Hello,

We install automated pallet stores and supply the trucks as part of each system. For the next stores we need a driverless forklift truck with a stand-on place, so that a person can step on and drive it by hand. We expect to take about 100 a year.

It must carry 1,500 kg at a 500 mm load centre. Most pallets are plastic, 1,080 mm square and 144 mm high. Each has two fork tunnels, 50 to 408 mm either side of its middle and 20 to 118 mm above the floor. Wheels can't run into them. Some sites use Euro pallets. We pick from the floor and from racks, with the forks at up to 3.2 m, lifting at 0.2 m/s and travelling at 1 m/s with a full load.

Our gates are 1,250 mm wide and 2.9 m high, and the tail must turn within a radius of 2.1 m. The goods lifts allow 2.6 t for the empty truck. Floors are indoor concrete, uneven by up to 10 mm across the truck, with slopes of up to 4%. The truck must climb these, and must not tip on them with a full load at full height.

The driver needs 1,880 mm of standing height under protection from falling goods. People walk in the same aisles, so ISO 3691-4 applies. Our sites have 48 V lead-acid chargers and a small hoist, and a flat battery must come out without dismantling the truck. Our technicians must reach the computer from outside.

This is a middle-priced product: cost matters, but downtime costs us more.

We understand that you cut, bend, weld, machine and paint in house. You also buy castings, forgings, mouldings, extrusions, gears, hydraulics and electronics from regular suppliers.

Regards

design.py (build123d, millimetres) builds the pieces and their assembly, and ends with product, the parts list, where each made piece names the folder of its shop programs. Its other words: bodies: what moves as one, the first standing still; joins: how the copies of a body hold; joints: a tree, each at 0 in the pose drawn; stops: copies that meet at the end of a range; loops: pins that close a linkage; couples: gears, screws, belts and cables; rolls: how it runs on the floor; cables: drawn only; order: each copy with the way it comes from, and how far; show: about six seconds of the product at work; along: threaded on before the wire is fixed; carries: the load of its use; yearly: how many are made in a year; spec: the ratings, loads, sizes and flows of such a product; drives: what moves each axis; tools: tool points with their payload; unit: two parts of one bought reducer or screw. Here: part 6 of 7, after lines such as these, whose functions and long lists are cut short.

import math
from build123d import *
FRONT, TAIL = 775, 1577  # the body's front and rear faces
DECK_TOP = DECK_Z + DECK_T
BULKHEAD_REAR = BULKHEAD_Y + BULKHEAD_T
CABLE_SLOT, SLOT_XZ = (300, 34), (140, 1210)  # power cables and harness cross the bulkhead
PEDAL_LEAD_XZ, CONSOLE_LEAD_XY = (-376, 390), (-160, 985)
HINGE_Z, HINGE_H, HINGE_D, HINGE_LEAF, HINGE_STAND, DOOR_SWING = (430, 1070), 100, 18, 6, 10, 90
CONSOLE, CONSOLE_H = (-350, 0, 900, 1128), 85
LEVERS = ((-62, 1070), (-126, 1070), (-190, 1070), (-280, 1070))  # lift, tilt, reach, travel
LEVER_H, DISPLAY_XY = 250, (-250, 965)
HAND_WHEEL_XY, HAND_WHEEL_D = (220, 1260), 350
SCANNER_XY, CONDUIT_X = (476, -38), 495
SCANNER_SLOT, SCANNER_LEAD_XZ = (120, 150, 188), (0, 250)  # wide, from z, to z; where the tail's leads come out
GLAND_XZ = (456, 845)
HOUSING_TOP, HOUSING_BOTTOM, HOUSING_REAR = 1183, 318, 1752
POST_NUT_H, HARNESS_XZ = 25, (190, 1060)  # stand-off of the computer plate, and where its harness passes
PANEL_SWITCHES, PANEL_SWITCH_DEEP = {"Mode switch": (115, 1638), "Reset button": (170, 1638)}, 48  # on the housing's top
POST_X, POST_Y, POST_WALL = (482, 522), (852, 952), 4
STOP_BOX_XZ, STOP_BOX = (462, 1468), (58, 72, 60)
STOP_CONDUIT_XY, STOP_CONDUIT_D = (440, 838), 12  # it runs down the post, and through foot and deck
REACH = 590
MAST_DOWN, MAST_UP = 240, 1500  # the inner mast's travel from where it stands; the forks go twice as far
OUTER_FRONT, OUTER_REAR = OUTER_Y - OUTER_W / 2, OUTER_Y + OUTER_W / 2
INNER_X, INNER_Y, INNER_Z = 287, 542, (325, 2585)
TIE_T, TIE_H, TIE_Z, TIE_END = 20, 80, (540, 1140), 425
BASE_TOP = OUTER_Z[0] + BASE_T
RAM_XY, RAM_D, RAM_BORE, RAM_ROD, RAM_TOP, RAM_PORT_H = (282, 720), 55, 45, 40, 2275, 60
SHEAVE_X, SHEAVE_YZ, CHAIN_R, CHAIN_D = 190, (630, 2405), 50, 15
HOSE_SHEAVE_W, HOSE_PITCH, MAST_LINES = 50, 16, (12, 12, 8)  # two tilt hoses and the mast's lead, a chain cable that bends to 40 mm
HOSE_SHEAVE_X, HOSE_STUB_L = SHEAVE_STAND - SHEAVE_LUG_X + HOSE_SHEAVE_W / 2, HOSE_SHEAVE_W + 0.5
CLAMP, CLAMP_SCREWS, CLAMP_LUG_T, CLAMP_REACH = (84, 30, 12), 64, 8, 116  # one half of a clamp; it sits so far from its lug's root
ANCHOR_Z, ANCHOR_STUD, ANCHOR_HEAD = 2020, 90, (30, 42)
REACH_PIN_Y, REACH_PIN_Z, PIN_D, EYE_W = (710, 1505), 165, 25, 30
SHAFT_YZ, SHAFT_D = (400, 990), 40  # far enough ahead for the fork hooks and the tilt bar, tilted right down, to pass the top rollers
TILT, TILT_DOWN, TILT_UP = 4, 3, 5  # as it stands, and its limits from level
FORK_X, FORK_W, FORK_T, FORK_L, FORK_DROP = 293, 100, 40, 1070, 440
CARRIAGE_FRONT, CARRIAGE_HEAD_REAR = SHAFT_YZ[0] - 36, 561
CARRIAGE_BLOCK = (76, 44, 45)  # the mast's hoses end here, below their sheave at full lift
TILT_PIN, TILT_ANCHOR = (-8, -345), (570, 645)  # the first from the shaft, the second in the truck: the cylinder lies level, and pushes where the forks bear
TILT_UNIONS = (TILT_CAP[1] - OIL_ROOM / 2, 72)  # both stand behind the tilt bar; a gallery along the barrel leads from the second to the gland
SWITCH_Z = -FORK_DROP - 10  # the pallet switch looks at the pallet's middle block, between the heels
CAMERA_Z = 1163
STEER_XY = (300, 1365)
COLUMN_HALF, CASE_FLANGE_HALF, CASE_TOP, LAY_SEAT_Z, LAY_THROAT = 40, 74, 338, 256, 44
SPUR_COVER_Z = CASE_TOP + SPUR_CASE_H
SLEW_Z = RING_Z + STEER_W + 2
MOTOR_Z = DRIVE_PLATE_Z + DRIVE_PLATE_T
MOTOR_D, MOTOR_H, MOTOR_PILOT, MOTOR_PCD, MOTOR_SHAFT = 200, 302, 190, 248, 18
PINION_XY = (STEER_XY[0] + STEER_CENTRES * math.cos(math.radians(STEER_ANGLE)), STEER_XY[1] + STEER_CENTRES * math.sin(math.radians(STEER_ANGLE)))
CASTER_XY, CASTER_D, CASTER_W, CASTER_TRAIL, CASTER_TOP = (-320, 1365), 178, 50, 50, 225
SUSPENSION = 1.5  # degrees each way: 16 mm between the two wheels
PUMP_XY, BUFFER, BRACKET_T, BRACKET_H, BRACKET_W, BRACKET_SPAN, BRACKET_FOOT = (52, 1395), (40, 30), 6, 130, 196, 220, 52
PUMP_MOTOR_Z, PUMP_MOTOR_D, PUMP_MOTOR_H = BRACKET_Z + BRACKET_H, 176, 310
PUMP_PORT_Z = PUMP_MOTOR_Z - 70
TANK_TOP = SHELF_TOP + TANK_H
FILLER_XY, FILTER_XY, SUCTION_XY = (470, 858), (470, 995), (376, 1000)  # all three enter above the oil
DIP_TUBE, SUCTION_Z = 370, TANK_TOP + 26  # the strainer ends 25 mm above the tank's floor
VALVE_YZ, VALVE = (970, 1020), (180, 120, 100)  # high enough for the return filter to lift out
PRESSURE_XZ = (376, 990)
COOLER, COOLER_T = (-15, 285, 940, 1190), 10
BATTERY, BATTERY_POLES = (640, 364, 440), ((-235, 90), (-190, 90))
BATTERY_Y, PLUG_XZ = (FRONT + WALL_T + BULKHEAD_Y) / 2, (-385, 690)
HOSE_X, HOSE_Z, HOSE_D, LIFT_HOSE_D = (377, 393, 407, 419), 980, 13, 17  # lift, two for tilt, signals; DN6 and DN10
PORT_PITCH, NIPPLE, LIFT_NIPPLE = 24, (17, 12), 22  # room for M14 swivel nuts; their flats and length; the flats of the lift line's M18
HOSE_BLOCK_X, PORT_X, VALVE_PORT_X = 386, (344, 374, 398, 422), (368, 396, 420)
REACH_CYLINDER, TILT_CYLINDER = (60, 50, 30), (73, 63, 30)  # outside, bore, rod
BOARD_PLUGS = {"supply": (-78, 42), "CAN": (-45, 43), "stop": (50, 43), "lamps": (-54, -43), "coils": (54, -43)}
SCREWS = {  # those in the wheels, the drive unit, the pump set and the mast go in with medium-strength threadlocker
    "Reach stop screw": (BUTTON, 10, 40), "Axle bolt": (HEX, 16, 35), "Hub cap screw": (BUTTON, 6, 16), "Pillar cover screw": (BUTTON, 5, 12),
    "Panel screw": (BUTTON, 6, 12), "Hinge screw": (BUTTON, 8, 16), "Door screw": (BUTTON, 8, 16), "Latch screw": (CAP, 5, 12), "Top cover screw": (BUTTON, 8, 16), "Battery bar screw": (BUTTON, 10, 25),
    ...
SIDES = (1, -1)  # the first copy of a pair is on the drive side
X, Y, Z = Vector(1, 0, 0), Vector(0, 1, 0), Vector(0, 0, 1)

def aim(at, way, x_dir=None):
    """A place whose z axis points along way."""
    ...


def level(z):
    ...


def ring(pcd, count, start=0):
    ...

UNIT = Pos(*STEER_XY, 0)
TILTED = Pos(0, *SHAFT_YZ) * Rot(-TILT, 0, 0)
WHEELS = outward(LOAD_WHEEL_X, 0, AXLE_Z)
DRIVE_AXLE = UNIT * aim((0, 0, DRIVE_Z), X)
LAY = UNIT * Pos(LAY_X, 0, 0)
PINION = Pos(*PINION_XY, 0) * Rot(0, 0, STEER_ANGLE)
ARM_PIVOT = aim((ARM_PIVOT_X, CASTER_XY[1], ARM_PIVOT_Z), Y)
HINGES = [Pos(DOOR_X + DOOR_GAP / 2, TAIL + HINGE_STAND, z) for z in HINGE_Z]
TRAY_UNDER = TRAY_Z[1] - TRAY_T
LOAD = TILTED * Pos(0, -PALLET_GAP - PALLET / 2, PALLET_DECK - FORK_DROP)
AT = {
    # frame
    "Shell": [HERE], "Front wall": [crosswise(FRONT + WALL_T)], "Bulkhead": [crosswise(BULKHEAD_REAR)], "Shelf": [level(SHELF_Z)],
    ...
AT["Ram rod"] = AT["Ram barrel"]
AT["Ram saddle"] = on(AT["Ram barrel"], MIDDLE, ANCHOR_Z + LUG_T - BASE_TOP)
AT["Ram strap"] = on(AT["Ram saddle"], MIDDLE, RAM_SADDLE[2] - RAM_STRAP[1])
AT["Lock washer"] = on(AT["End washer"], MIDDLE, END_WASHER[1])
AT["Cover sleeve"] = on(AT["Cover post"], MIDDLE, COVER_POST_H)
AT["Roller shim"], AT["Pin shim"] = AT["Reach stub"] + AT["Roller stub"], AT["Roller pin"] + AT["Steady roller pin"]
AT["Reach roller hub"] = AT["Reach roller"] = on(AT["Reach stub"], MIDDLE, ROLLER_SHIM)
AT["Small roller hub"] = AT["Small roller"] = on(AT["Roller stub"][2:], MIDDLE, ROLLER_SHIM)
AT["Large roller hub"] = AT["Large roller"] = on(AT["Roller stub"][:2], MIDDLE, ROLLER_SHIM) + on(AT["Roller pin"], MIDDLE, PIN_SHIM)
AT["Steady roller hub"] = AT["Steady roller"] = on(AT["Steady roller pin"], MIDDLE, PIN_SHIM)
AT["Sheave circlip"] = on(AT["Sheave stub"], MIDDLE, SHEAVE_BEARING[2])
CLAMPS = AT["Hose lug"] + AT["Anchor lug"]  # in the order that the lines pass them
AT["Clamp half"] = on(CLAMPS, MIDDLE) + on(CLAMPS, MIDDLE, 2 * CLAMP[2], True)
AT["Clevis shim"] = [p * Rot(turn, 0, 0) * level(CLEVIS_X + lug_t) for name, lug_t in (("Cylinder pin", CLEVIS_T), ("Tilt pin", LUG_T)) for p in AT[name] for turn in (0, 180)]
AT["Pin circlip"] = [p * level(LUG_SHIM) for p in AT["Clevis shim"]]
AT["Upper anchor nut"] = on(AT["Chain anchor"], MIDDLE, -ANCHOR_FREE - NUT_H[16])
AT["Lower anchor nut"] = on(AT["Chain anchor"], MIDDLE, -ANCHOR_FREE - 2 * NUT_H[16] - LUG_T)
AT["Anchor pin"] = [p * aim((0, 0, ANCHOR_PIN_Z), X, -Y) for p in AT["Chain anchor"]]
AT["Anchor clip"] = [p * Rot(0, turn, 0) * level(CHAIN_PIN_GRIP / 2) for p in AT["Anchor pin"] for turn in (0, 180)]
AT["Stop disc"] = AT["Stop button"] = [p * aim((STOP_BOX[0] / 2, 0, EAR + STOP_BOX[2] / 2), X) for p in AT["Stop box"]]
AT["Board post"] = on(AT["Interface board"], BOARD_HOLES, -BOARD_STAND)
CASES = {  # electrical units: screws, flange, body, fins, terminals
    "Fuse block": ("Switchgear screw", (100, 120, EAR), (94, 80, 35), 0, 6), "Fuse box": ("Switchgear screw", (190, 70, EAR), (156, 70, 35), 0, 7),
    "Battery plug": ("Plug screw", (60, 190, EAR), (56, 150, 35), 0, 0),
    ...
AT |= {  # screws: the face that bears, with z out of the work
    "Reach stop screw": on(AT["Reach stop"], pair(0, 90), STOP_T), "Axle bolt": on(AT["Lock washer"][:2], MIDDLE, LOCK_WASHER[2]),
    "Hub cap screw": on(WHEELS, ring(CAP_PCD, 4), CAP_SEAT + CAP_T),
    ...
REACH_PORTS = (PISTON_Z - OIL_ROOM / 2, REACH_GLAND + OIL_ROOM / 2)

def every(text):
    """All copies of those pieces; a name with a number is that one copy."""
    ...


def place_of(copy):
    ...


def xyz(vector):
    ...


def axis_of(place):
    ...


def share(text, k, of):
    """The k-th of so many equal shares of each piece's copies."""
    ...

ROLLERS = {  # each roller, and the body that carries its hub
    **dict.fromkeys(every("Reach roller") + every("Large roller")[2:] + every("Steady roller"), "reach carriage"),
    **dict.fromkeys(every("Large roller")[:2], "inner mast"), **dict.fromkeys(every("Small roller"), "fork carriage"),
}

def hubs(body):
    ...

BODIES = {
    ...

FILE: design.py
    "rocker": every("Drive plate, Centring ring, Rocker cheek, Caster arm, Arm boss, Arm bush, Caster plate, Caster screw, Slewing outer race, Outer race screw, Drive motor bells, Drive motor stator, Drive motor screw, "
                    "Brake body, Brake screw, Drive encoder, Encoder screw, Steering motor, Steering motor screw, Angle sensor, Angle sensor screw"),
    "door": every("Rear door, Door leaf, Door screw, Door latch, Latch screw, Door grommet, Plate post, Post screw, Computer plate, Computer plate screw, Harness grommet, Computer, Computer screw, Safety controller, "
                  "Safety controller screw, Router, Router screw, Board post, Interface board, Board screw, Housing wrap, Left housing side, Right housing side, Housing screw, Rear stop button, Rear stop disc, Rear stop nut, "
                  "Mode switch, Mode switch nut, Reset button, Reset button nut"),
    "door latch": every("Latch cam"), "angle sensor": every("Angle sensor wheel"), "caster swivel": every("Caster fork"),
    **{f"caster wheel {k + 1}": share("Caster wheel", k, 2) for k in (0, 1)},
    "steered unit": every("Gear case, Case lid, Lid screw, Lid ring, Oil plug, Plug seal ring, Plug seal lip, Large cup, Small cup, Shaft seal, Lay cup, Crown shim, Cup shim, Motor bearing outer, Spur case, Spur cover, Case dowel, Ring gear, Slewing inner race, "
                          "Spur case screw, Spur cover screw, Ring gear screw, Inner race screw"),
    "drive wheel": every("Wheel shaft, Crown wheel, Crown key, Large cone, Small cone, Shaft shim, Wheel flange, End washer-3, Lock washer-3, Shaft bolt, Drive hub, Drive tyre, Wheel bolt"),
    "lay shaft": every("Bevel pinion, Lay cone, Lay sleeve, Lay shim, Spur wheel, Spur key, Lay circlip"),
    "drive rotor": every("Drive motor rotor, Motor bearing inner, Motor pinion, Motor key, Pinion washer, Pinion screw, Brake disc, Brake key"),
    "steering pinion": every("Steering motor shaft, Steering pinion, Steering key, Pinion circlip"), "pump rotor": every("Pump motor rotor, Gear pump shaft"),
    "hand wheel": every("Wheel spindle, Hand wheel, Hand wheel screw"),
    "reach carriage": every("Reach base, Reach side, Foot tie, Rod lug, Reach stub, Outer rail, Roller cheek, Mast tie, Mast bow, Anchor plate, Anchor web, Roller pin, Steady roller pin, Roller pin screw, Liner, Liner screw, Ram barrel, "
                            "Ram foot screw, Hose guard, Hose guard screw, Hose block, Hose block screw, Lift sensor, Lift sensor screw, Cylinder pin-2, Clevis shim-3, Clevis shim-4, Pin circlip-3, Pin circlip-4, "
                            "Pin shim, Ram saddle, Ram strap, Ram strap screw, Hose lug, Anchor lug, Clamp half, Clamp screw, Battery bearer, Hook lug, Battery hook, Hook screw, Scanner-5, Mast scanner screw")
    + hubs("reach carriage") + every("Roller shim")[:4] + share("Chain anchor, Anchor pin, Anchor clip, Upper anchor nut, Lower anchor nut", 0, 2),
    "inner mast": every("Left inner rail, Right inner rail, Rail wing, Inner tie, Head tie, Mast head, Sheave lug, Sheave stub, Hose stub, Hose keeper, Keeper screw, Sheave bearing inner, Sheave circlip, Ram rod, Ram head bolt, "
                        "Roller stub-1, Roller stub-2, Roller shim-5, Roller shim-6") + hubs("inner mast"),
    **{f"chain sheave {k + 1}": share("Chain sheave, Sheave bearing outer", k, 2) for k in (0, 1)}, "hose sheave": every("Hose sheave"),
    "fork carriage": every("Roller plate, Carriage head, Carriage tie, Anchor bar, Shaft lug, Barrel lug, Fork shaft, Fork shaft shim, Shaft pin, Backrest hoop, Backrest base, Backrest rail, Backrest bar, Backrest bolt, Pallet camera, "
                           "Camera screw, Carriage block, Carriage block screw, Tilt pin-1, Clevis shim-5, Clevis shim-6, Pin circlip-5, Pin circlip-6")
    + hubs("fork carriage") + every("Roller stub")[2:] + every("Roller shim")[6:] + share("Chain anchor, Anchor pin, Anchor clip, Upper anchor nut, Lower anchor nut", 1, 2),
    "forks": every("Fork, Fork latch, Tip sensor, Fork bush, Tilt bar, Tilt arm, Tilt rib, Tilt lug, Load sensor, Load sensor screw, Tilt sensor, Tilt sensor screw, Tilt pin-2, Clevis shim-7, Clevis shim-8, Pin circlip-7, Pin circlip-8, Pallet, Carton"),
    **{f"{axis.lower()} {part}": every(f"{axis} cylinder {part}") for axis in ("Reach", "Tilt") for part in ("barrel", "rod")}, **{roller.lower(): [roller] for roller in ROLLERS},
}


def joined(how, *pairs):
    """'A + B' joins each copy of A to the nearest copy of B; 'A * B' joins it to them all."""
    joins = []
    for text in pairs:
        these, those = (every(side) for side in text.replace("*", "+").split("+"))
        for this in these:
            nearest = min(those, key=lambda that: (place_of(that).position - place_of(this).position).length)
            joins += [[this, that, how] for that in (those if "*" in text else [nearest])]
    return joins


JOINS = [
    *joined("weld", "Front wall, Bulkhead, Shelf, Bay wall, Floor, Deck, Tail lug, Tail rib, Left leg skin, Right leg skin + Shell", "Shelf, Battery guide, Battery roof, Deck + Front wall", "Battery roof * Battery guide", "Door catch + Deck",
            "Shelf, Battery guide, Battery roof, Bay wall, Floor, Pump shelf, Deck, Leg plate + Bulkhead", "Battery guide, Leg plate + Shelf", "Floor, Pump shelf, Deck + Bay wall",
            "Reach rail, Stub axle + Leg plate", "Left leg skin + Leg plate-1", "Right leg skin + Leg plate-2", "Drive plate, Caster arm, Arm boss * Rocker cheek",
            "Left housing side, Right housing side + Housing wrap",
            "Left post, Post rib-1 + Guard foot-1", "Right post, Post rib-2 + Guard foot-2", "Post rib-1, Guard cheek-1, Guard beam + Left post", "Post rib-2, Guard cheek-2, Guard beam + Right post",
            "Guard hoop, Guard beam, Roof bar-1, Roof bar-2 * Guard cheek", "Roof bar-3, Roof bar-4 + Guard hoop", "Lamp plate + Guard cheek-1", "Roof bar-1, Roof bar-2 + Lamp plate",
            "Reach base, Foot tie * Reach side", "Foot tie, Rod lug, Battery bearer + Reach base", "Hook lug + Mast tie-1", "Rod lug + Foot tie", "Reach stub, Outer rail + Reach side", "Foot tie, Mast tie, Mast bow-1 * Outer rail",
            "Roller cheek + Outer rail", "Mast bow-2 * Roller cheek", "Anchor plate-1 + Outer rail-1", "Anchor plate-2 + Outer rail-2",
            "Anchor web-1, Ram saddle-1 + Anchor plate-1", "Anchor web-2, Ram saddle-2 + Anchor plate-2", "Anchor web + Mast bow-1", "Hose lug-1, Hose lug-2 + Mast tie-2", "Hose lug-3, Hose lug-4 + Outer rail-2", "Anchor lug + Anchor plate-2",
            "Rail wing-1, Roller stub-1, Inner tie, Head tie + Left inner rail", "Rail wing-2, Roller stub-2, Inner tie, Head tie + Right inner rail",
            "Mast head, Sheave lug + Head tie", "Sheave lug + Mast head", "Sheave stub, Hose stub + Sheave lug",
            "Carriage head, Carriage tie, Anchor bar * Roller plate", "Shaft lug + Carriage head", "Barrel lug * Carriage tie, Anchor bar", "Roller stub-3, Roller stub-4, Roller stub-5, Roller stub-6 + Roller plate",
            "Backrest base, Backrest rail, Backrest bar + Backrest hoop", "Backrest bar + Backrest base", "Backrest bar + Backrest rail",
            "Tilt arm, Tilt rib, Tilt lug + Tilt bar"),
    *joined("press", "Load tyre, Wheel bearing outer + Load hub", "Wheel bearing inner + Stub axle", "Drive tyre + Drive hub", "Arm bush + Arm boss", "Centring ring + Slewing outer race", "Large cup, Shaft seal, Lay cup-1 + Gear case",
            "Small cup + Case lid", "Large cone, Small cone + Wheel shaft", "Lay cone + Bevel pinion", "Lay cup-2 + Spur cover",
            "Motor bearing inner, Brake disc + Drive motor rotor", "Case dowel-1, Case dowel-2 + Gear case", "Case dowel-3, Case dowel-4 + Spur case",
            "Sheave bearing outer + Chain sheave", "Sheave bearing inner + Sheave stub", "Shaft pin + Fork shaft",
            "Reach roller hub, Small roller hub, Large roller hub + Reach stub, Roller stub, Roller pin",
            "Fork bush + Tilt arm"),
    *joined("snap", "Arm circlip + Arm pin", "Pin circlip + Cylinder pin, Tilt pin", "Lay circlip + Bevel pinion", "Anchor clip + Anchor pin", "Pinion circlip + Steering motor shaft", "Sheave circlip + Sheave stub",
            "Door grommet + Rear door", "Harness grommet + Computer plate", "Lead grommet + Guard beam",
            "Slot grommet, Pedal grommet-1 + Bulkhead", "Pedal grommet-2 + Shell", "Console grommet + Deck", "Filler cap, Return filter, Suction strainer + Tank"),
    *joined("glue", "Floor mat + Floor", "Hip pad + Shell", "Work lamp lens + Work lamp case"),
    *joined("rests", "Battery case + Shelf", "Pallet-1 * Fork"), *[[carton, f"Pallet-{k + 1}", "rests"] for k in (0, 1) for carton in share("Carton", k, 2)], *[["Pallet-2", carton, "rests"] for carton in share("Carton", 0, 2)],
]


def joint(name, on_body, moves, place, kind="hinge", **more):
    return {"name": name, "type": kind, "on": on_body, "moves": moves, "at": xyz(place.position), "axis": xyz(axis_of(place)), **more}


def idler(body, on_body, place):
    return joint(body, on_body, body, place)


JOINTS = [
    joint("suspension", "frame", "rocker", ARM_PIVOT, range=[-SUSPENSION, SUSPENSION], holds_by="load"),  # the floor sets it
    joint("steer", "rocker", "steered unit", UNIT * level(SLEW_Z), range=[-90, 90]), joint("drive", "steered unit", "drive wheel", DRIVE_AXLE),
    joint("reach", "frame", "reach carriage", AT["Reach cylinder rod"][0], "slide", range=[0, REACH]),
    joint("lift", "reach carriage", "inner mast", AT["Ram rod"][0], "slide", range=[-MAST_DOWN, MAST_UP], after={"reach": REACH}),
    joint("carriage", "inner mast", "fork carriage", Pos(0, INNER_Y, SHAFT_YZ[1]), "slide"),
    joint("tilt", "fork carriage", "forks", aim((0, *SHAFT_YZ), -X), range=[-TILT - TILT_DOWN, TILT_UP - TILT]),
    joint("reach barrel", "frame", "reach barrel", AT["Cylinder pin"][0]), joint("reach rod", "reach barrel", "reach rod", AT["Reach cylinder rod"][0], "slide"),
    joint("tilt barrel", "fork carriage", "tilt barrel", AT["Tilt pin"][0]), joint("tilt rod", "tilt barrel", "tilt rod", AT["Tilt cylinder rod"][0], "slide"),
    joint("door", "frame", "door", HINGES[0], range=[0, DOOR_SWING], after={"door latch": 90}, holds_by=every("Latch cam, Door catch")),
    joint("door latch", "door", "door latch", AT["Latch cam"][0], holds_by=every("Door latch, Latch cam")),
    idler("caster swivel", "rocker", Pos(*CASTER_XY, CASTER_TOP)), idler("angle sensor", "rocker", AT["Angle sensor"][0]),
    *[idler(f"caster wheel {k + 1}", "caster swivel", place) for k, place in enumerate(AT["Caster wheel"])], *[idler(f"load wheel {k + 1}", "frame", place) for k, place in enumerate(WHEELS)],
    idler("lay shaft", "steered unit", LAY * level(LAY_SEAT_Z)), idler("drive rotor", "steered unit", UNIT * level(SPUR_COVER_Z)), idler("steering pinion", "rocker", AT["Steering motor"][0]),
    joint("pump", "frame", "pump rotor", AT["Pump motor rotor"][0]), joint("hand wheel", "frame", "hand wheel", AT["Hand wheel"][0], holds_by=every("Wheel column, Wheel spindle")),
    *[idler(f"chain sheave {k + 1}", "inner mast", place) for k, place in enumerate(AT["Chain sheave"])], idler("hose sheave", "inner mast", AT["Hose sheave"][0]),
    *[idler(roller.lower(), carrier, place_of(roller)) for roller, carrier in ROLLERS.items()],
]


# ================================================================ order of assembly
def put(way, travel, text):
    """One step for each copy, from that way."""
    return [{"put": [copy], "from": xyz(way), "travel": travel} for copy in every(text)]


def unit(way, travel, text):
    """The parts of one bought unit in one step."""
    return [{"put": every(text) if isinstance(text, str) else text, "from": xyz(way), "travel": travel}]


def lead_in(travel, text):
    """Each copy comes along its own axis; a negative travel, from its other end."""
    return [{"put": [copy], "from": xyz(axis_of(place_of(copy)) * math.copysign(1, travel)), "travel": abs(travel)} for copy in every(text)]


def screw_in(text, *onward):
    """The screws of one kind that point the same way go in at one step; onward is the rest of their way out."""
    steps = {}
    for copy in every(text):
        name = copy.rsplit("-", 1)[0]
        way = axis_of(place_of(copy))
        steps.setdefault((name, *xyz(way)), {"put": [], "path": [xyz(move) for move in (way * (SCREWS[name][2] + 2), *onward)]})["put"].append(copy)
    return list(steps.values())


def group(name, steps, *path):
    """Built aside, then brought in; the path runs from its place outward."""
    return [{"group": name, "steps": steps}, {"put": ["@" + name], "path": [xyz(move) for move in path]}]


def threaded_in(text, *path):
    return [{"put": every(text), "path": [xyz(move) for move in path]}]


def first(text):
    return [{"put": every(text)}]


def rollers(text, way=None, travel=30):
    return [step for roller in every(text) for step in unit(way or axis_of(place_of(roller)), travel, [roller, roller.replace("-", " hub-")])]


def lowered(steps):
    """Those steps, with the inner mast let down onto its stop."""
    carried = [copy for body in ("inner mast", "chain sheave 1", "chain sheave 2", "hose sheave", "large roller-1", "large roller-2") for copy in BODIES[body]]
    return [step | {"aside": dict.fromkeys(carried, [0, 0, -MAST_DOWN])} for step in steps]


def load_wheel(k):
    out = axis_of(WHEELS[k - 1])
    return group(f"load wheel {k}", [*first(f"Load hub-{k}"), *lead_in(105, f"Load tyre-{k}"), *unit(out, 100, f"Wheel bearing inner-{2 * k - 1}, Wheel bearing outer-{2 * k - 1}"), *lead_in(80, f"Wheel spacer-{k}"),
                                     *unit(out, 55, f"Wheel bearing inner-{2 * k}, Wheel bearing outer-{2 * k}")], out * 110)


def anchors(text):
    numbers = [int(copy.rsplit("-", 1)[1]) for copy in every(text)]
    return [step for k in numbers for step in (*group(f"anchor {k}", [*first(f"Chain anchor-{k}"), *put(X, 36, f"Anchor pin-{k}"), *put(Z, 12, f"Anchor clip-{2 * k - 1}, Anchor clip-{2 * k}"),
                                                                     *put(-Z, 90, f"Upper anchor nut-{k}")], Z * 80), *put(-Z, 55, f"Lower anchor nut-{k}"))]


def pinned(pin, *path):
    k = every("Cylinder pin, Tilt pin").index(pin) + 1
    shims = [step for shim in every("Clevis shim")[2 * k - 2:2 * k] for step in threaded_in(shim, axis_of(place_of(shim)) * 10, *path[1:])]
    return [*threaded_in(pin, *(path or [-X * 85])), *shims, *lead_in(8, f"Pin circlip-{2 * k - 1}, Pin circlip-{2 * k}")]


FRAME = [
    *first("Bulkhead"), *put(-Y, 20, "Shelf, Leg plate"), *put(-Y, 1200, "Reach rail"), *lead_in(25, "Stub axle"), *put(Z, 720, "Battery guide"), *put(-Y, 380, "Battery roof"), *put(-Y, 20, "Front wall"),
    *put(Y, 20, "Bay wall, Floor, Pump shelf"), *put(Y, 820, "Shell"), *put(-Z, 150, "Tail lug"), *put(Y, 20, "Tail rib"), *put(Z, 20, "Deck"), *put(Y, 30, "Door catch"), *put(Z, 220, "Left leg skin, Right leg skin"),
    *load_wheel(1), *load_wheel(2), *lead_in(35, "End washer-1, End washer-2, Lock washer-1, Lock washer-2"), *screw_in("Axle bolt"), *lead_in(30, "Hub cap"), *screw_in("Hub cap screw"),
]
DRIVE_UNIT = [
    *first("Gear case"), *put(-X, 12, "Shaft seal"), *put(X, 135, "Crown shim, Large cup"),
    *group("wheel shaft", [*first("Wheel shaft"), *lead_in(10, "Crown key"), *put(-X, 140, "Crown wheel"), *put(-X, 80, "Large cone"), *put(X, 20, "Shaft shim, Small cone")], X * 190),
    *group("lid", [*first("Case lid"), *put(-X, 25, "Small cup, Lid ring")], X * 30), *[step for k in (0, 1) for step in unit(X, 5, share("Plug seal ring, Plug seal lip", k, 2))],
    *screw_in("Lid screw, Oil plug"), *put(-X, 45, "Wheel flange"), *put(-X, 10, "End washer-3, Lock washer-3"), *screw_in("Shaft bolt"),
    *put(Z, 125, "Bevel pinion"), *put(Z, 155, "Cup shim-1, Lay cup-1, Lay cone-1, Lay sleeve, Lay shim"), *put(X, 8, "Spur key"), *put(Z, 15, "Case dowel-1, Case dowel-2"), *put(Z, 75, "Spur case"), *screw_in("Spur case screw"),
    *put(Z, 70, "Spur wheel"), *put(Z, 25, "Lay cone-2"), *put(Z, 8, "Lay circlip"), *put(Z, 15, "Case dowel-3, Case dowel-4"),
    *group("spur cover", [*first("Spur cover"), *put(-Z, 20, "Cup shim-2, Lay cup-2")], Z * 25), *screw_in("Spur cover screw"),
    *group("slewing ring", [*first("Ring gear"), *unit(Z, 10, "Slewing inner race, Slewing outer race"), *screw_in("Inner race screw")], Z * 20), *screw_in("Ring gear screw"),
    *group("drive wheel", [*first("Drive hub"), *put(-X, 145, "Drive tyre")], -X * 130), *screw_in("Wheel bolt"),
]
ROCKER = [  # built on the bench with both motors; the frame is lowered over it
    *first("Drive plate"), *put(-Z, 20, "Rocker cheek"), *put(-X, 260, "Caster arm"), *put(Y, 310, "Arm boss"), *put(Y, 35, "Arm bush-1"), *put(-Y, 35, "Arm bush-2"),
    *unit(-Z, 30, "Caster plate, Caster fork, Caster wheel"), *screw_in("Caster screw"), *group("drive unit", DRIVE_UNIT, -Z * 400), *screw_in("Outer race screw"), *put(Z, 30, "Centring ring"),
    *group("steering motor", [*first("Steering motor, Steering motor shaft"), *put(Plane(PINION).x_dir, 8, "Steering key"), *put(-Z, 50, "Steering pinion"), *put(-Z, 8, "Pinion circlip")], Z * 100),
    *screw_in("Steering motor screw"), *unit(Z, 100, "Angle sensor, Angle sensor wheel"), *screw_in("Angle sensor screw"),
    *group("drive motor", [*first("Drive motor bells, Drive motor stator, Drive motor rotor"), *unit(-Z, 65, "Motor bearing inner, Motor bearing outer"), *put(X, 8, "Motor key, Brake key"), *put(-Z, 25, "Motor pinion"),
                           *put(-Z, 5, "Pinion washer"), *screw_in("Pinion screw"), *unit(Z, 75, "Brake body, Brake disc"), *screw_in("Brake screw"), *put(Z, 20, "Drive encoder"), *screw_in("Encoder screw")], Z * 155),
    *screw_in("Drive motor screw"),
]
MACHINE_ROOM = [
    *group("rocker", ROCKER, -Z * 820), *put(-Z, 200, "Arm shim-1, Arm shim-2"), *put(Y, 450, "Arm pin"), *lead_in(12, "Arm shim-3, Arm shim-4"), *lead_in(8, "Arm circlip"), *put(Y, 110, "Rebound nut"),
    *group("rebound stop", [*first("Rebound bolt"), *unit(Z, 85, "Rebound washer, Rebound seat")], -Z * 85),
    *unit(-Y, 800, "Reach cylinder barrel, Reach cylinder rod"), *pinned("Cylinder pin-1"),
    *put(Y, 420, "Cooling plate"), *screw_in("Cooler screw"), *put(Y, 420, "Inverter, Steering driver"), *screw_in("Inverter screw, Driver screw"),
    *[step for copy in every("Pump mount")[::-1] for step in threaded_in(copy, Z * 30, Y * 400)],
    *group("pump", [*first("Pump motor bells, Pump motor stator, Pump motor rotor"), *unit(-Z, 35, "Gear pump, Gear pump shaft"), *screw_in("Pump screw"), *threaded_in("Pump bracket", -Z * 120), *screw_in("Pump motor screw")], Z * 26, Y * 360),
    *[step for copy in every("Pump mount nut") for step in threaded_in(copy, Z * 20, X * (PUMP_XY[0] + BRACKET_W / 2 + 14 - place_of(copy).position.X), Y * 400)],
    *group("tank", [*first("Tank"), *put(Z, 20, "Filler cap"), *put(Z, 155, "Return filter"), *put(Z, 375, "Suction strainer")], Z * 8 - Y * 6, X * 220), *threaded_in("Tank strap", Z * 75, X * 220), *screw_in("Strap screw"),
    *group("valves", [*first("Valve block"), *put(Z, 15, "Pressure sensor")], X * 220), *screw_in("Valve screw"), *threaded_in("Slot grommet", -Y * 30, -Z * 100, -Y * 380),
    *put(Y, 450, "Pedal grommet-1"), *put(Y, 20, "Pedal grommet-2"), *put(Z, 15, "Console grommet"),
    *put(-Y, 390, "Minus post, Horn, Main fuse, Contactor, Fuse block, Converter, Fuse box, Reach sensor"), *screw_in("Switchgear screw, Reach sensor screw"),
    *unit(-Y, 390, "Battery case, Battery cells"), *put(-Y, 20, "Battery bar, Battery plug, Front panel, Conduit gland, Panel knob"), *screw_in("Battery bar screw, Plug screw, Panel screw, Gland screw"),
]
INNER_MAST = [
    *first("Left inner rail"), *put(Y, 20, "Inner tie, Head tie"), *put(-X, 20, "Right inner rail"), *put(X, 20, "Rail wing-1"), *put(-X, 20, "Rail wing-2"), *put(Y, 20, "Mast head, Sheave lug"),
    *lead_in(15, "Roller stub-1, Roller stub-2, Sheave stub, Hose stub"), *lead_in(25, "Roller shim-5, Roller shim-6"), *rollers("Large roller-1, Large roller-2"),
    *[step for k, s in enumerate(SIDES, 1) for step in group(f"sheave {k}", [*first(f"Chain sheave-{k}"), *unit(s * X, 35, f"Sheave bearing inner-{k}, Sheave bearing outer-{k}")], s * X * 36, Y * 120)],
    *lead_in(60, "Hose sheave, Hose keeper"), *screw_in("Keeper screw"), *lead_in(8, "Sheave circlip"),
]
FORK_CARRIAGE = [
    *first("Carriage head"), *put(-Z, 20, "Roller plate, Shaft lug"), *lead_in(15, "Roller stub-3, Roller stub-4, Roller stub-5, Roller stub-6"), *put(Y, 130, "Anchor bar, Carriage tie, Barrel lug"),
    *put(Y, 60, "Carriage block"), *screw_in("Carriage block screw"), *lead_in(25, "Roller shim-7, Roller shim-8, Roller shim-9, Roller shim-10"), *rollers("Small roller"), *anchors("Chain anchor-3, Chain anchor-4"),
    *unit(-Y, 260, "Tilt cylinder barrel, Tilt cylinder rod"), *pinned("Tilt pin-1"),
    *group("tilt frame", [*first("Tilt bar"), *put(X, 20, "Tilt arm-1"), *put(-X, 20, "Tilt arm-2"), *put(Y, 20, "Tilt rib"), *put(-Y, 20, "Tilt lug, Load sensor"), *lead_in(80, "Tilt sensor"), *lead_in(25, "Fork bush"),
                          *screw_in("Load sensor screw, Tilt sensor screw"), *[step for k in (0, 1) for step in unit(axis_of(TILTED), 30, share("Fork, Fork latch, Tip sensor", k, 2))]], -Y * 220),
    *put(X, 820, "Fork shaft"), *lead_in(22, "Fork shaft shim"), *put(-Y, 62, "Shaft pin"), *pinned("Tilt pin-2"),
    *group("backrest", [*first("Backrest base"), *put(Z, 20, "Backrest bar, Backrest hoop"), *put(-Y, 20, "Backrest rail"), *put(-X, 20, "Pallet camera"), *screw_in("Camera screw")], Z * 20), *screw_in("Backrest bolt"),
]
MAST = [
    *first("Reach base"), *put(Z, 20, "Foot tie, Rod lug, Battery bearer"), *put(-Y, 20, "Outer rail"), *put(X, 20, "Reach side-1"), *put(-X, 20, "Reach side-2"), *lead_in(25, "Reach stub"), *put(Z, 20, "Roller cheek"),
    *put(Y, 20, "Mast tie, Hook lug, Anchor plate"), *put(Z, 20, "Ram saddle"), *put(Y, 90, "Mast bow"), *put(Y, 35, "Anchor web"), *put(X, 20, "Anchor lug"), *put(Y, 20, "Hose lug"),
    *lead_in(35, "Roller shim-1, Roller shim-2, Roller shim-3, Roller shim-4"), *rollers("Reach roller", travel=40),
    *put(-X, 20, "Battery hook"), *put(Z, 20, "Scanner-5"), *screw_in("Hook screw, Mast scanner screw"),
    *unit(Z, 2420, "Ram barrel-1, Ram rod-1"), *unit(Z, 2420, "Ram barrel-2, Ram rod-2"), *screw_in("Ram foot screw"), *put(X, 40, "Ram strap-1"), *put(-X, 40, "Ram strap-2"), *screw_in("Ram strap screw"),
    *anchors("Chain anchor-1, Chain anchor-2"), *put(Z, 20, "Lift sensor"), *screw_in("Lift sensor screw"),
    *group("inner mast", INNER_MAST, Z * 2220), *screw_in("Ram head bolt"),
    *rollers("Steady roller", Z, 350), *put(Z, 350, "Pin shim-3, Pin shim-4"), *lead_in(-50, "Steady roller pin, Roller pin"), *put(Z, 190, "Liner"), *screw_in("Roller pin screw, Liner screw"),
    *lowered([*lead_in(35, "Pin shim-1, Pin shim-2"), *rollers("Large roller-3, Large roller-4")]), *group("fork carriage", FORK_CARRIAGE, -Z * 1350),
    *put(Y, 20, "Hose block"), *screw_in("Hose block screw"),
    *[step for k, clamp in enumerate(CLAMPS, 1) for step in put(axis_of(clamp), 20, f"Clamp half-{k}, Clamp half-{k + len(CLAMPS)}")], *screw_in("Clamp screw"), *put(X, 110, "Hose guard"), *screw_in("Hose guard screw"),
]
GUARD = [
    *first("Guard beam"), *put(-Z, 20, "Left post, Right post, Guard foot"), *put(-X, 20, "Post rib-1"), *put(X, 20, "Post rib-2, Guard cheek-1"), *put(-X, 20, "Guard cheek-2"), *put(Y, 20, "Guard hoop"),
    *put(Z, 60, "Roof bar, Lamp plate"), *unit(Z, 20, "Stack lamp base, Stack lamp green, Stack lamp amber, Stack lamp red, Stack lamp cap"), *put(Z, 12, "Aerial"),
    *[step for k in (1, 2) for step in (*unit(-Z, 20, f"Work lamp case-{k}, Work lamp lens-{k}"), *unit(-Y, 20, f"Stop box-{k}, Stop disc-{k}, Stop button-{k}"))], *lead_in(20, "Lamp bar"), *lead_in(10, "Lead grommet"),
    *screw_in("Stack lamp screw, Stop box screw, Lamp bar screw"), *screw_in("Work lamp screw", -Z * 60, Y * 675),
]
COVERS = [
    *lead_in(20, "Pillar cover-1"), *lead_in(-20, "Pillar cover-2"), *screw_in("Pillar cover screw"), *put(Z, 40, "Floor mat, Pedal"), *screw_in("Pedal screw"), *put(X, 20, "Hip pad"),
    *put(Z, 12, "Cover post, Tray post"), *[step for k in range(len(LEVERS)) for step in unit(Z, 20, share("Lever base, Lever", k, len(LEVERS)))], *unit(Z, 20, "Wheel column, Wheel spindle"),
    *screw_in("Lever screw, Column screw"), *group("console", [*first("Top cover"), *put(Z, 20, "Display"), *screw_in("Display screw")], Z * (LEVER_H + 10)), *put(Z, 5, "Cover sleeve"), *screw_in("Top cover screw"),
    *put(Z, 90, "Wheel hood"), *screw_in("Hood screw"), *put(Z, 20, "Hand wheel"), *screw_in("Hand wheel screw"),
    *[step for k, side in enumerate(("Left", "Right")) for step in group(f"{side.lower()} tray", [*first(f"{side} tray"), *put(-Z, 50, f"Scanner-{k + 1}"), *screw_in(", ".join(share("Scanner screw", k, 2)))], Z * 70, SIDES[k] * X * 180)],
    *screw_in("Tray screw"), *put(Y, 100, "Scanner-3, Scanner-4"), *screw_in("Rear scanner screw"),
    *group("door", [*first("Rear door"), *put(Y, 20, "Door grommet, Plate post"), *[step for k in (0, 1) for step in unit(Y, 20, share("Hinge leaf, Door leaf", k, 2))], *unit(-Y, 20, "Door latch, Latch cam"),
                    *screw_in("Post screw, Door screw, Latch screw")], X * 70, Y * 250), *screw_in("Hinge screw"),
    *put(Y, 15, "Computer plate, Harness grommet"), *screw_in("Computer plate screw"),
    *put(Y, 45, "Computer, Safety controller, Router, Board post, Interface board"), *screw_in("Computer screw, Safety controller screw, Router screw, Board screw"),
    *group("housing", [*first("Housing wrap"), *put(X, 20, "Left housing side"), *put(-X, 20, "Right housing side"), *unit(Y, 42, "Rear stop button, Rear stop disc"), *put(-Y, 42, "Rear stop nut"),
                       *put(Z, 55, "Mode switch, Reset button"), *put(-Z, 55, "Mode switch nut, Reset button nut")], Y * 250),
    *screw_in("Housing screw"),
]

ORDER = [
    *FRAME, *MACHINE_ROOM, *group("mast", MAST, -Y * 1250), *pinned("Cylinder pin-2", X * 66, Z * 135, -Y * 900), *put(-Y, 30, "Reach stop"), *screw_in("Reach stop screw"), *COVERS, *group("guard", GUARD, Z * 150), *put(Z, 60, "Guard bolt"),
    *put(-Plane(LOAD).y_dir, 1100, "Pallet-1"), *put(axis_of(LOAD), 320, ", ".join(share("Carton", 0, 2))), *put(axis_of(LOAD), 20, "Pallet-2"), *put(axis_of(LOAD), 320, ", ".join(share("Carton", 1, 2))),
]


# ================================================================ cables, hoses and chains
def run(d, *stations, finish="black rubber"):
    """A cable through corners, bent to 3.5 diameters; a name among them is the body that the next corners lie on."""
    body, spots = "frame", []
    for station in stations:
        if isinstance(station, str):
            body = station
        else:
            spots.append((body, Vector(station)))
    legs = [b[1] - a[1] for a, b in zip(spots, spots[1:])]
    ways = [leg.normalized() for leg in legs]
    through = [(*spots[0], ways[0])]
    for k, (body, spot) in enumerate(spots[1:-1]):
        room = min(legs[k].length * (0.49 if k else 0.98), legs[k + 1].length * (0.49 if k + 2 < len(legs) else 0.98))
        back = min(3.5 * d * math.tan(math.radians(ways[k].get_angle(ways[k + 1])) / 2), room)
        through += [(body, spot - ways[k] * back, ways[k]), (body, spot + ways[k + 1] * back, ways[k + 1])] if back > 0.5 else [(body, spot, ways[k])]
    through.append((*spots[-1], ways[-1]))
    return {"d": d, "finish": finish, "through": [[body, xyz(spot), xyz(way)] for body, spot, way in through]}


def in_one(*runs):
    return runs[0] | {"through": [station for part in runs for station in part["through"]]}


def terminal(copy, k, out=45):
    """The k-th terminal of an electrical unit, and a point straight out from it."""
    _, flange, body, _, count = CASES[copy.rsplit("-", 1)[0]]
    at = place_of(copy) * Pos((k - (count - 1) / 2) * (body[0] - 4) / count, body[1] / 2 - 14, flange[2] + body[2] + 10)
    return [at.position, (at * level(out)).position]


def link(d, start, end, *between, body="frame", finish="black rubber"):
    """From one terminal to another."""
    return run(d, body, *start, *between, *reversed(end), finish=finish)


def plug(name, out):
    return [(AT["Interface board"][0] * Pos(*BOARD_PLUGS[name], z)).position for z in (12, out)]


def port(copy, z, side, out=50):
    return [(place_of(copy) * Pos(side + step, 0, z)).position for step in (0, out)]


def over_sheave(x):
    (y, z), r = SHEAVE_YZ, CHAIN_R
    return ["inner mast", (x, y + r, z + r), (x, y - r, z + r)]


POWER, SUPPLY, SIGNAL, HARNESS, CONDUIT_D = 14, 6, 5, 12, 18  # 50 mm2, 6 mm2, sensor lead, multicore
PLUS = "red rubber"
SLOT_Z, SLOT_REAR = SLOT_XZ[1], 1300
BLOCK_Y, BLOCK_Z = OUTER_REAR + TIE_T + 20, (TIE_Z[1] + 2 - NIPPLE[1], TIE_Z[1] + TIE_H - 2 + NIPPLE[1])
FALL_Y = (SHEAVE_YZ[0] - CHAIN_R, SHEAVE_YZ[0] + CHAIN_R)
FALL_X = [HOSE_SHEAVE_X + k * HOSE_PITCH for k in (-1, 0, 1)]
CARRIAGE_PORTS = [(AT["Carriage block"][0] * Pos(k * PORT_PITCH, 0, 0)).position for k in (-1, 0, 1)]
VALVE_FRONT, VALVE_REAR = VALVE_YZ[0] - VALVE[0] / 2 - NIPPLE[1], VALVE_YZ[0] + VALVE[0] / 2
RAM_PORT = (RAM_XY[0] - RAM_D / 2, RAM_XY[1], BASE_TOP + RAM_PORT_H)
MOTOR_BOX = (STEER_XY[1] - MOTOR_D / 2 - 8, MOTOR_Z + MOTOR_H - 4)
PUMP_BOX = (PUMP_XY[1] - PUMP_MOTOR_D / 2 - 8, PUMP_MOTOR_Z + PUMP_MOTOR_H - 4)
POST_MID = (sum(POST_X) / 2, sum(POST_Y) / 2)
BRANCH_Z, MAST_LEAD = 1180, MAST_LINES[2]  # the looms branch over the battery's roof
LOOP_Y, LIFT_LOOP_Y, LOOP_Z, RAM_DROP_X = (752, BLOCK_Y), (757, BLOCK_Y - 7), 470, 195  # both legs of the reach loop; the lift hose needs a wider one
INVERTER_X, INVERTER_FACE = [p.position.X for p in AT["Inverter"]], BULKHEAD_REAR + COOLER_T + 68
DRIVER_SIDE = AT["Steering driver"][0].position.X - CASES["Steering driver"][2][0] / 2
LOOMS = {  # where each crosses the bulkhead, where it branches, and its place in the door's grommets
    "supply": (85, 1000, (7, 7)), "safety": (102, 985, (7, -7)), "coils": (118, 970, (-7, -7)), "lamps": (134, 955, (-7, 7))}


def junction(name):
    return (0, LOOMS[name][1], BRANCH_Z)


def loom(name, d, *end):
    """From its junction through the bulkhead, round a slack loop by the hinge and through the door."""
    x, y, (dx, dz) = LOOMS[name]
    through = [(HARNESS_XZ[0] + dx, y, HARNESS_XZ[1] + dz) for y in (1500, 1660)]
    return run(d, junction(name), (x, y, SLOT_Z), (x, 1400, SLOT_Z), (x - 110, 1440, 1130), (x - 110, 1470, 1020), "door", *through, *end)


def branch(name, *stations, d=SIGNAL):
    return run(d, junction(name), *stations)


def spur(name, y, *stations):
    """A lead that leaves its loom in the machine room."""
    return run(SIGNAL, (LOOMS[name][0], y, SLOT_Z), *stations)


def fused(way, out, *stations, d=SIGNAL):
    """A lead from its own way of the 24 V fuse box."""
    return run(d, *terminal("Fuse box-1", way, out), *stations)


def to_drives(start, z):
    """Leads to a socket on each inverter, and on the steering driver."""
    y = start[1]
    return [*[run(SIGNAL, start, (x, y, z), (x, INVERTER_FACE, z)) for x in INVERTER_X], run(SIGNAL, start, (DRIVER_SIDE - 40, y, z), (DRIVER_SIDE - 40, BULKHEAD_REAR + 25, z), (DRIVER_SIDE, BULKHEAD_REAR + 25, z))]


def to_display(k):
    """The k-th of three leads that rise side by side through the deck, and into the display."""
    (dx, dy), z = ring(6.2, 3, 90)[k], DECK_TOP + 35 + 8 * k
    below, above = ((x + dx, y + dy) for x, y in (CONSOLE_LEAD_XY, DISPLAY_XY))
    return [(*below, 1160), (*below, z), (*above, z), (*above, DECK_TOP + CONSOLE_H)]


def reach_loop(k, d, *start, legs=LOOP_Y):
    """From the body round the loop behind the hose guard to the block on the mast."""
    x, (rear, front) = HOSE_X[k], legs
    return run(d, *start, (x, rear, HOSE_Z), (x, rear, LOOP_Z), "reach carriage", (x, front, LOOP_Z), (x, front, 900), (PORT_X[k], BLOCK_Y, 1040), (PORT_X[k], BLOCK_Y, BLOCK_Z[0]))


def up_the_mast(k):
    """From the block through two clamps on the tie, two on the far rail and one under the sheave, then over the sheave and down to the block on the carriage."""
    tie_at, _, low, high, anchor = ((clamp * Pos((k - 1) * HOSE_PITCH, 0, CLAMP[2])).position for clamp in CLAMPS)
    x, end = PORT_X[k + 1], CARRIAGE_PORTS[k] + Z * (CARRIAGE_BLOCK[2] + NIPPLE[1])
    return run(MAST_LINES[k], "reach carriage", (x, BLOCK_Y, BLOCK_Z[1]), (x, tie_at.Y, tie_at.Z), (low.X, tie_at.Y, tie_at.Z), low - Z * 30, high + Z * 50, anchor - Z * 60,
               *over_sheave(FALL_X[k]), "fork carriage", (FALL_X[k], FALL_Y[0], end.Z + 58), end + Z * 14, end)


def to_tilt_union(k, z):
    at, _ = port("Tilt cylinder barrel-1", z, TILT_CYLINDER[1] / 2 + 17)
    start = CARRIAGE_PORTS[k]
    return run(MAST_LINES[k], "fork carriage", start, start - Z * 35, (start.X, at.Y, at.Z), "tilt barrel", at)


def on_carriage(*stations):
    """A sensor's lead, from the end of the mast's lead on the carriage's block."""
    start = CARRIAGE_PORTS[2] + Z * (CARRIAGE_BLOCK[2] + NIPPLE[1])
    return run(SIGNAL, "fork carriage", start, start + Vector(0, -14, 18), start + Vector(0, -52, 18), *stations)


def tilted(*spots):
    return ["forks", *[(TILTED * Pos(*spot)).position for spot in spots]]


def tie(x, z, finish="black rubber"):
    """A cable tie round a post, and round what stands x proud of its side."""
    return [run(2.5, *[(s * a, b, z) for a, b in ((POST_X[0] - 2, POST_Y[0] + 9), (POST_X[0] - 2, POST_Y[1] + 4), (POST_X[1] + 3 + x, POST_Y[1] + 4), (POST_X[1] + 3 + x, POST_Y[0] - 6 - x), (POST_X[1] - 10 - 1.5 * x, POST_Y[0] - 6 - x))],
                finish=finish) for s in SIDES[: 1 if x else 2]]


CHAINS = [run(CHAIN_D - 1, "reach carriage", (a * level(ANCHOR_HEAD[1])).position, *over_sheave(a.position.X), "fork carriage", (b * level(ANCHOR_HEAD[1])).position, finish="blackened steel")
          for a, b in zip(AT["Chain anchor"][:2], AT["Chain anchor"][2:])]  # leaf chains BL534, pinned in the anchors' slots and drawn as round cords
# The hoses that flex are thermoplastic mast hose, SAE 100R18, 207 bar: DN6, which bends to 32 mm, and for the whole lift line DN10, which bends to 51 mm.
# At full lift speed that line loses 2 bar warm and 6 bar cold; the rated load takes 112 bar, and the empty forks press with 20.
HOSES = [  # the swivel nuts and the tee between the rams are left out
    run(24, (SUCTION_XY[0], SUCTION_XY[1] + 40, SUCTION_Z), (SUCTION_XY[0], 1215, SUCTION_Z), (PUMP_XY[0], 1205, SUCTION_Z), (PUMP_XY[0], 1205, PUMP_PORT_Z), (PUMP_XY[0], PUMP_XY[1] - 56, PUMP_PORT_Z)),
    run(16, (PUMP_XY[0] + 56, PUMP_XY[1], PUMP_PORT_Z), (165, PUMP_XY[1], PUMP_PORT_Z), (165, PUMP_XY[1], PRESSURE_XZ[1]), (PRESSURE_XZ[0], 1340, PRESSURE_XZ[1]), (PRESSURE_XZ[0], VALVE_REAR, PRESSURE_XZ[1])),
    run(16, (405, FILTER_XY[1], VALVE_YZ[1] - VALVE[1] / 2), (405, FILTER_XY[1], 910), (*FILTER_XY, 835), (*FILTER_XY, TANK_TOP + 45)),
    run(HOSE_D, (350, VALVE_REAR, 1050), (350, 1110, 1050), (350, 1110, 280), (110, 1110, 280), (110, REACH_PIN_Y[1] - REACH_PORTS[1], 280), *reversed(port("Reach cylinder barrel-1", REACH_PORTS[1], 42, 68))),
    run(HOSE_D, (404, VALVE_REAR, 1050), (404, 1115, 1050), (404, 1115, 258), (170, 1120, 258), (88, 1095, REACH_PIN_Z), *reversed(port("Reach cylinder barrel-1", REACH_PORTS[0], 42, 46))),
    reach_loop(0, LIFT_HOSE_D, (VALVE_PORT_X[0], VALVE_FRONT, HOSE_Z), legs=LIFT_LOOP_Y), *[reach_loop(k, HOSE_D, (VALVE_PORT_X[k], VALVE_FRONT, HOSE_Z)) for k in (1, 2)],
    run(LIFT_HOSE_D, "reach carriage", (PORT_X[0], BLOCK_Y, BLOCK_Z[1]), (PORT_X[0], BLOCK_Y, 1292), *[(RAM_DROP_X, y, z) for y, z in ((BLOCK_Y, 1292), (BLOCK_Y, 1050), (RAM_PORT[1], 900), RAM_PORT[1:])], RAM_PORT),
    run(LIFT_HOSE_D, "reach carriage", (RAM_DROP_X, RAM_PORT[1], 330), (-RAM_DROP_X, RAM_PORT[1], 330), (-RAM_DROP_X, *RAM_PORT[1:]), (-RAM_PORT[0], *RAM_PORT[1:])),
    up_the_mast(0), up_the_mast(1), to_tilt_union(0, TILT_UNIONS[1]), to_tilt_union(1, TILT_UNIONS[0]),
]
MAINS = [
    *[run(POWER, (x, BATTERY_Y + y - 10, 765), (x, BATTERY_Y + y - 50, 765), (x, 900, 790), (x, 764, 790), (x - 70, 764, 790 + 20 * k), (PLUG_XZ[0] + 12 - 24 * k, 758, 815 + 20 * k), (PLUG_XZ[0] + 12 - 24 * k, 755, PLUG_XZ[1] + 75), finish=colour)
      for k, ((x, y), colour) in enumerate(zip(BATTERY_POLES, ("black rubber", PLUS)))],
    *[run(POWER, *[(PLUG_XZ[0] + dx, y, z) for y, z in ((FRONT, PLUG_XZ[1]), (1040 + 2 * dx, PLUG_XZ[1]), (1040 + 2 * dx, 1145))], *reversed(terminal(unit_name, 0, 60)), finish=colour)
      for dx, unit_name, colour in ((9, "Minus post-1", "black rubber"), (-9, "Main fuse-1", PLUS))],
    link(POWER, terminal("Main fuse-1", 1, 90), terminal("Contactor-1", 0), finish=PLUS),
    *[link(POWER, terminal("Contactor-1", 2, 50), terminal(f"Inverter-{k}", 0, 47), (x, 1014, SLOT_Z), (x, SLOT_REAR, SLOT_Z), finish=PLUS) for k, x in ((1, 200), (2, 60))],
    *[link(POWER, terminal("Minus post-1", 0, 130), terminal(f"Inverter-{k}", 1, 47), (x, 974, SLOT_Z), (x, SLOT_REAR, SLOT_Z)) for k, x in ((1, 170), (2, 20))],
    *[run(POWER, *terminal("Inverter-1", 2 + k, 60 + 14 * k), (STEER_XY[0] + 20 - 20 * k, MOTOR_BOX[0] + 30, 940), "rocker", (STEER_XY[0] + 20 - 20 * k, MOTOR_BOX[0], 870), (STEER_XY[0] + 20 - 20 * k, *MOTOR_BOX)) for k in range(3)],
    *[run(POWER, *terminal("Inverter-2", 2 + k, 50), (PUMP_XY[0] + 20 - 20 * k, PUMP_BOX[0], 1050), (PUMP_XY[0] + 20 - 20 * k, *PUMP_BOX)) for k in range(3)],
    link(SUPPLY, terminal("Contactor-1", 2, 30), terminal("Fuse block-1", 0, 70), finish=PLUS), link(SUPPLY, terminal("Inverter-1", 1, 25), terminal("Steering driver-1", 1, 54)),
    link(SUPPLY, terminal("Fuse block-1", 1, 55), terminal("Steering driver-1", 0, 54), (250, 1049, SLOT_Z), (250, 1278, SLOT_Z), finish=PLUS),
    run(10, *terminal("Steering driver-1", 3, 16), "rocker", (*PINION_XY, 900), (*PINION_XY, MOTOR_Z + 262)),
    link(SUPPLY, terminal("Main fuse-1", 1, 75), terminal("Fuse block-1", 2, 70), finish=PLUS), link(SUPPLY, terminal("Fuse block-1", 3, 50), terminal("Converter-1", 0, 30), finish=PLUS),
    link(SUPPLY, terminal("Minus post-1", 0, 80), terminal("Converter-1", 1, 60), (-200, 1030, 1070), (100, 1030, 1070)),
]
KEY_SPLIT = (228, 1345, SLOT_Z)
KEY_LINE = [  # 48 V from before the contactor: fuse, key switch, then the converter's remote input and the key inputs of the three drives
    link(SUPPLY, terminal("Main fuse-1", 1, 110), terminal("Fuse block-1", 4, 105), finish=PLUS), run(SIGNAL, *terminal("Fuse block-1", 5, 125), *to_display(1)),
    run(SIGNAL, *terminal("Converter-1", 2, 70), *to_display(2)), run(SIGNAL, *terminal("Converter-1", 2, 35), (KEY_SPLIT[0], 1049, SLOT_Z), KEY_SPLIT), *to_drives(KEY_SPLIT, 1080),
]
SUPPLY_SPLIT = (HARNESS_XZ[0] + 7, 1725, 1000)
SUPPLY_LOOM = [
    link(SUPPLY, terminal("Converter-1", 3, 45), terminal("Fuse box-1", 6, 65), finish=PLUS),
    *[fused(way, 104, junction("supply"), d=SUPPLY) for way in (1, 2, 3)],  # board, computer and safety controller: each keeps its own cores in the loom
    loom("supply", HARNESS, SUPPLY_SPLIT, *reversed(terminal("Computer-1", 4, 28))),
    link(SUPPLY, [SUPPLY_SPLIT, (310, 1735, 900)], plug("supply", 110), body="door"), link(SIGNAL, [SUPPLY_SPLIT, (440, 1735, 900), (440, 1735, 560)], terminal("Safety controller-1", 0, 18), body="door"),
    link(SIGNAL, terminal("Computer-1", 0, 20), terminal("Router-1", 1, 20), body="door"), link(SIGNAL, terminal("Computer-1", 1, 22), terminal("Safety controller-1", 2, 18), body="door"),
    link(SIGNAL, terminal("Computer-1", 3, 26), plug("CAN", 100), body="door"),
    *to_drives((LOOMS["supply"][0], 1330, SLOT_Z), 1120)[:2], spur("supply", 1330, (400, 1330, 1180), *reversed(terminal("Steering driver-1", 2, 40))),  # CAN only
    fused(0, 116, *to_display(0)), *[run(SIGNAL, Vector(to_display(0)[0][:2]) + Z * (DECK_TOP + 18), (x, 1005, DECK_TOP + 30), (x, y - 29, DECK_TOP + 30)) for x, y in LEVERS],
    fused(0, 85, (270, 1019, 1100), (270, 1019, SLOT_Z), (270, 1200, SLOT_Z), (*HAND_WHEEL_XY, SLOT_Z), (*HAND_WHEEL_XY, DECK_TOP)),
    fused(5, 104, (290, 985, 1190), *[(AT["Pressure sensor"][0] * level(z)).position for z in (110, 62)]),
    in_one(reach_loop(3, MAST_LEAD, *terminal("Fuse box-1", 4, 130), (290, 835, 1060), (436, 835, 1060), (436, 835, HOSE_Z)), up_the_mast(2)),  # the mast's lead
    on_carriage((44, 480, 800), *tilted((44, 30, -195), (44, 13, -235), (44, 13, -410), (44, 5, SWITCH_Z), (15, 5, SWITCH_Z))),  # pallet switch
    on_carriage((130, 470, 790), *tilted((130, 54, -240), (180, 54, -271), (180, 92, -271), (180, 80, TILT_PIN[1]), (145, 62, TILT_PIN[1]))),  # inclinometer
    *[on_carriage((s * 170, 470, 825), *tilted((s * 210, 38, -150), (s * FORK_X, 38, -150), (s * FORK_X, FORK_T / 2, -150))) for s in SIDES],  # tip sensors
    on_carriage((-60, 521, 880), *[(-60, CARRIAGE_HEAD_REAR + 4, z) for z in (960, 1090)], (-60, 460, 1090), (467, 460, 1090), (467, 422, 1100), (467, 422, CAMERA_Z - 31)),
]
TAIL_SPLIT, SAFETY_LEAD_X = (SCANNER_LEAD_XZ[0], TAIL + 12, SCANNER_LEAD_XZ[1]), HOSE_X[3] + 10
SAFETY_LOOM = [
    loom("safety", 10, (100, 1690, 1000), (100, 1730, 560), *reversed(terminal("Safety controller-1", 3, 22))), link(SUPPLY, terminal("Safety controller-1", 5, 18), plug("stop", 100), body="door"),
    run(SIGNAL, "door", *terminal("Safety controller-1", 1, 18), (400, 1690, 600), (400, 1690, 700), (400, HOUSING_REAR - 38, 700)),  # rear stop button
    *[run(SIGNAL, "door", *terminal("Safety controller-1", 4, 27), (x, 1742, 620), (x, 1742, 990), (x, y, 1100), (x, y, HOUSING_TOP - PANEL_SWITCH_DEEP)) for x, y in PANEL_SWITCHES.values()],
    *[branch("safety", (s * 200, 910, BRANCH_Z), *[(s * x, STOP_CONDUIT_XY[1], z) for x, z in ((STOP_CONDUIT_XY[0], BRANCH_Z), (STOP_CONDUIT_XY[0], 1285), (470, 1345), (470, STOP_BOX_XZ[1] - STOP_BOX[1] / 2))],
             d=STOP_CONDUIT_D) for s in SIDES],  # stop buttons on the posts
    *[branch("safety", (s * 250, 940, 1160), (s * 505, 830, 1150), (s * GLAND_XZ[0], 830, GLAND_XZ[1]), (s * GLAND_XZ[0], FRONT, GLAND_XZ[1]), d=HARNESS) for s in SIDES],  # scanners on the legs
    *[run(CONDUIT_D, (s * GLAND_XZ[0], 764, GLAND_XZ[1] - 26), (s * GLAND_XZ[0], 760, 760), (s * CONDUIT_X, 760, 660), (s * (CONDUIT_X - 8), 750, 480), (s * CONDUIT_X, 738, 330), (s * 478, 600, 330),
          (s * 420, 420, 330), *[(scanner * Pos(0, y, 330 - TRAY_UNDER)).position for y in (100, 40)]) for s, scanner in zip(SIDES, AT["Scanner"])],
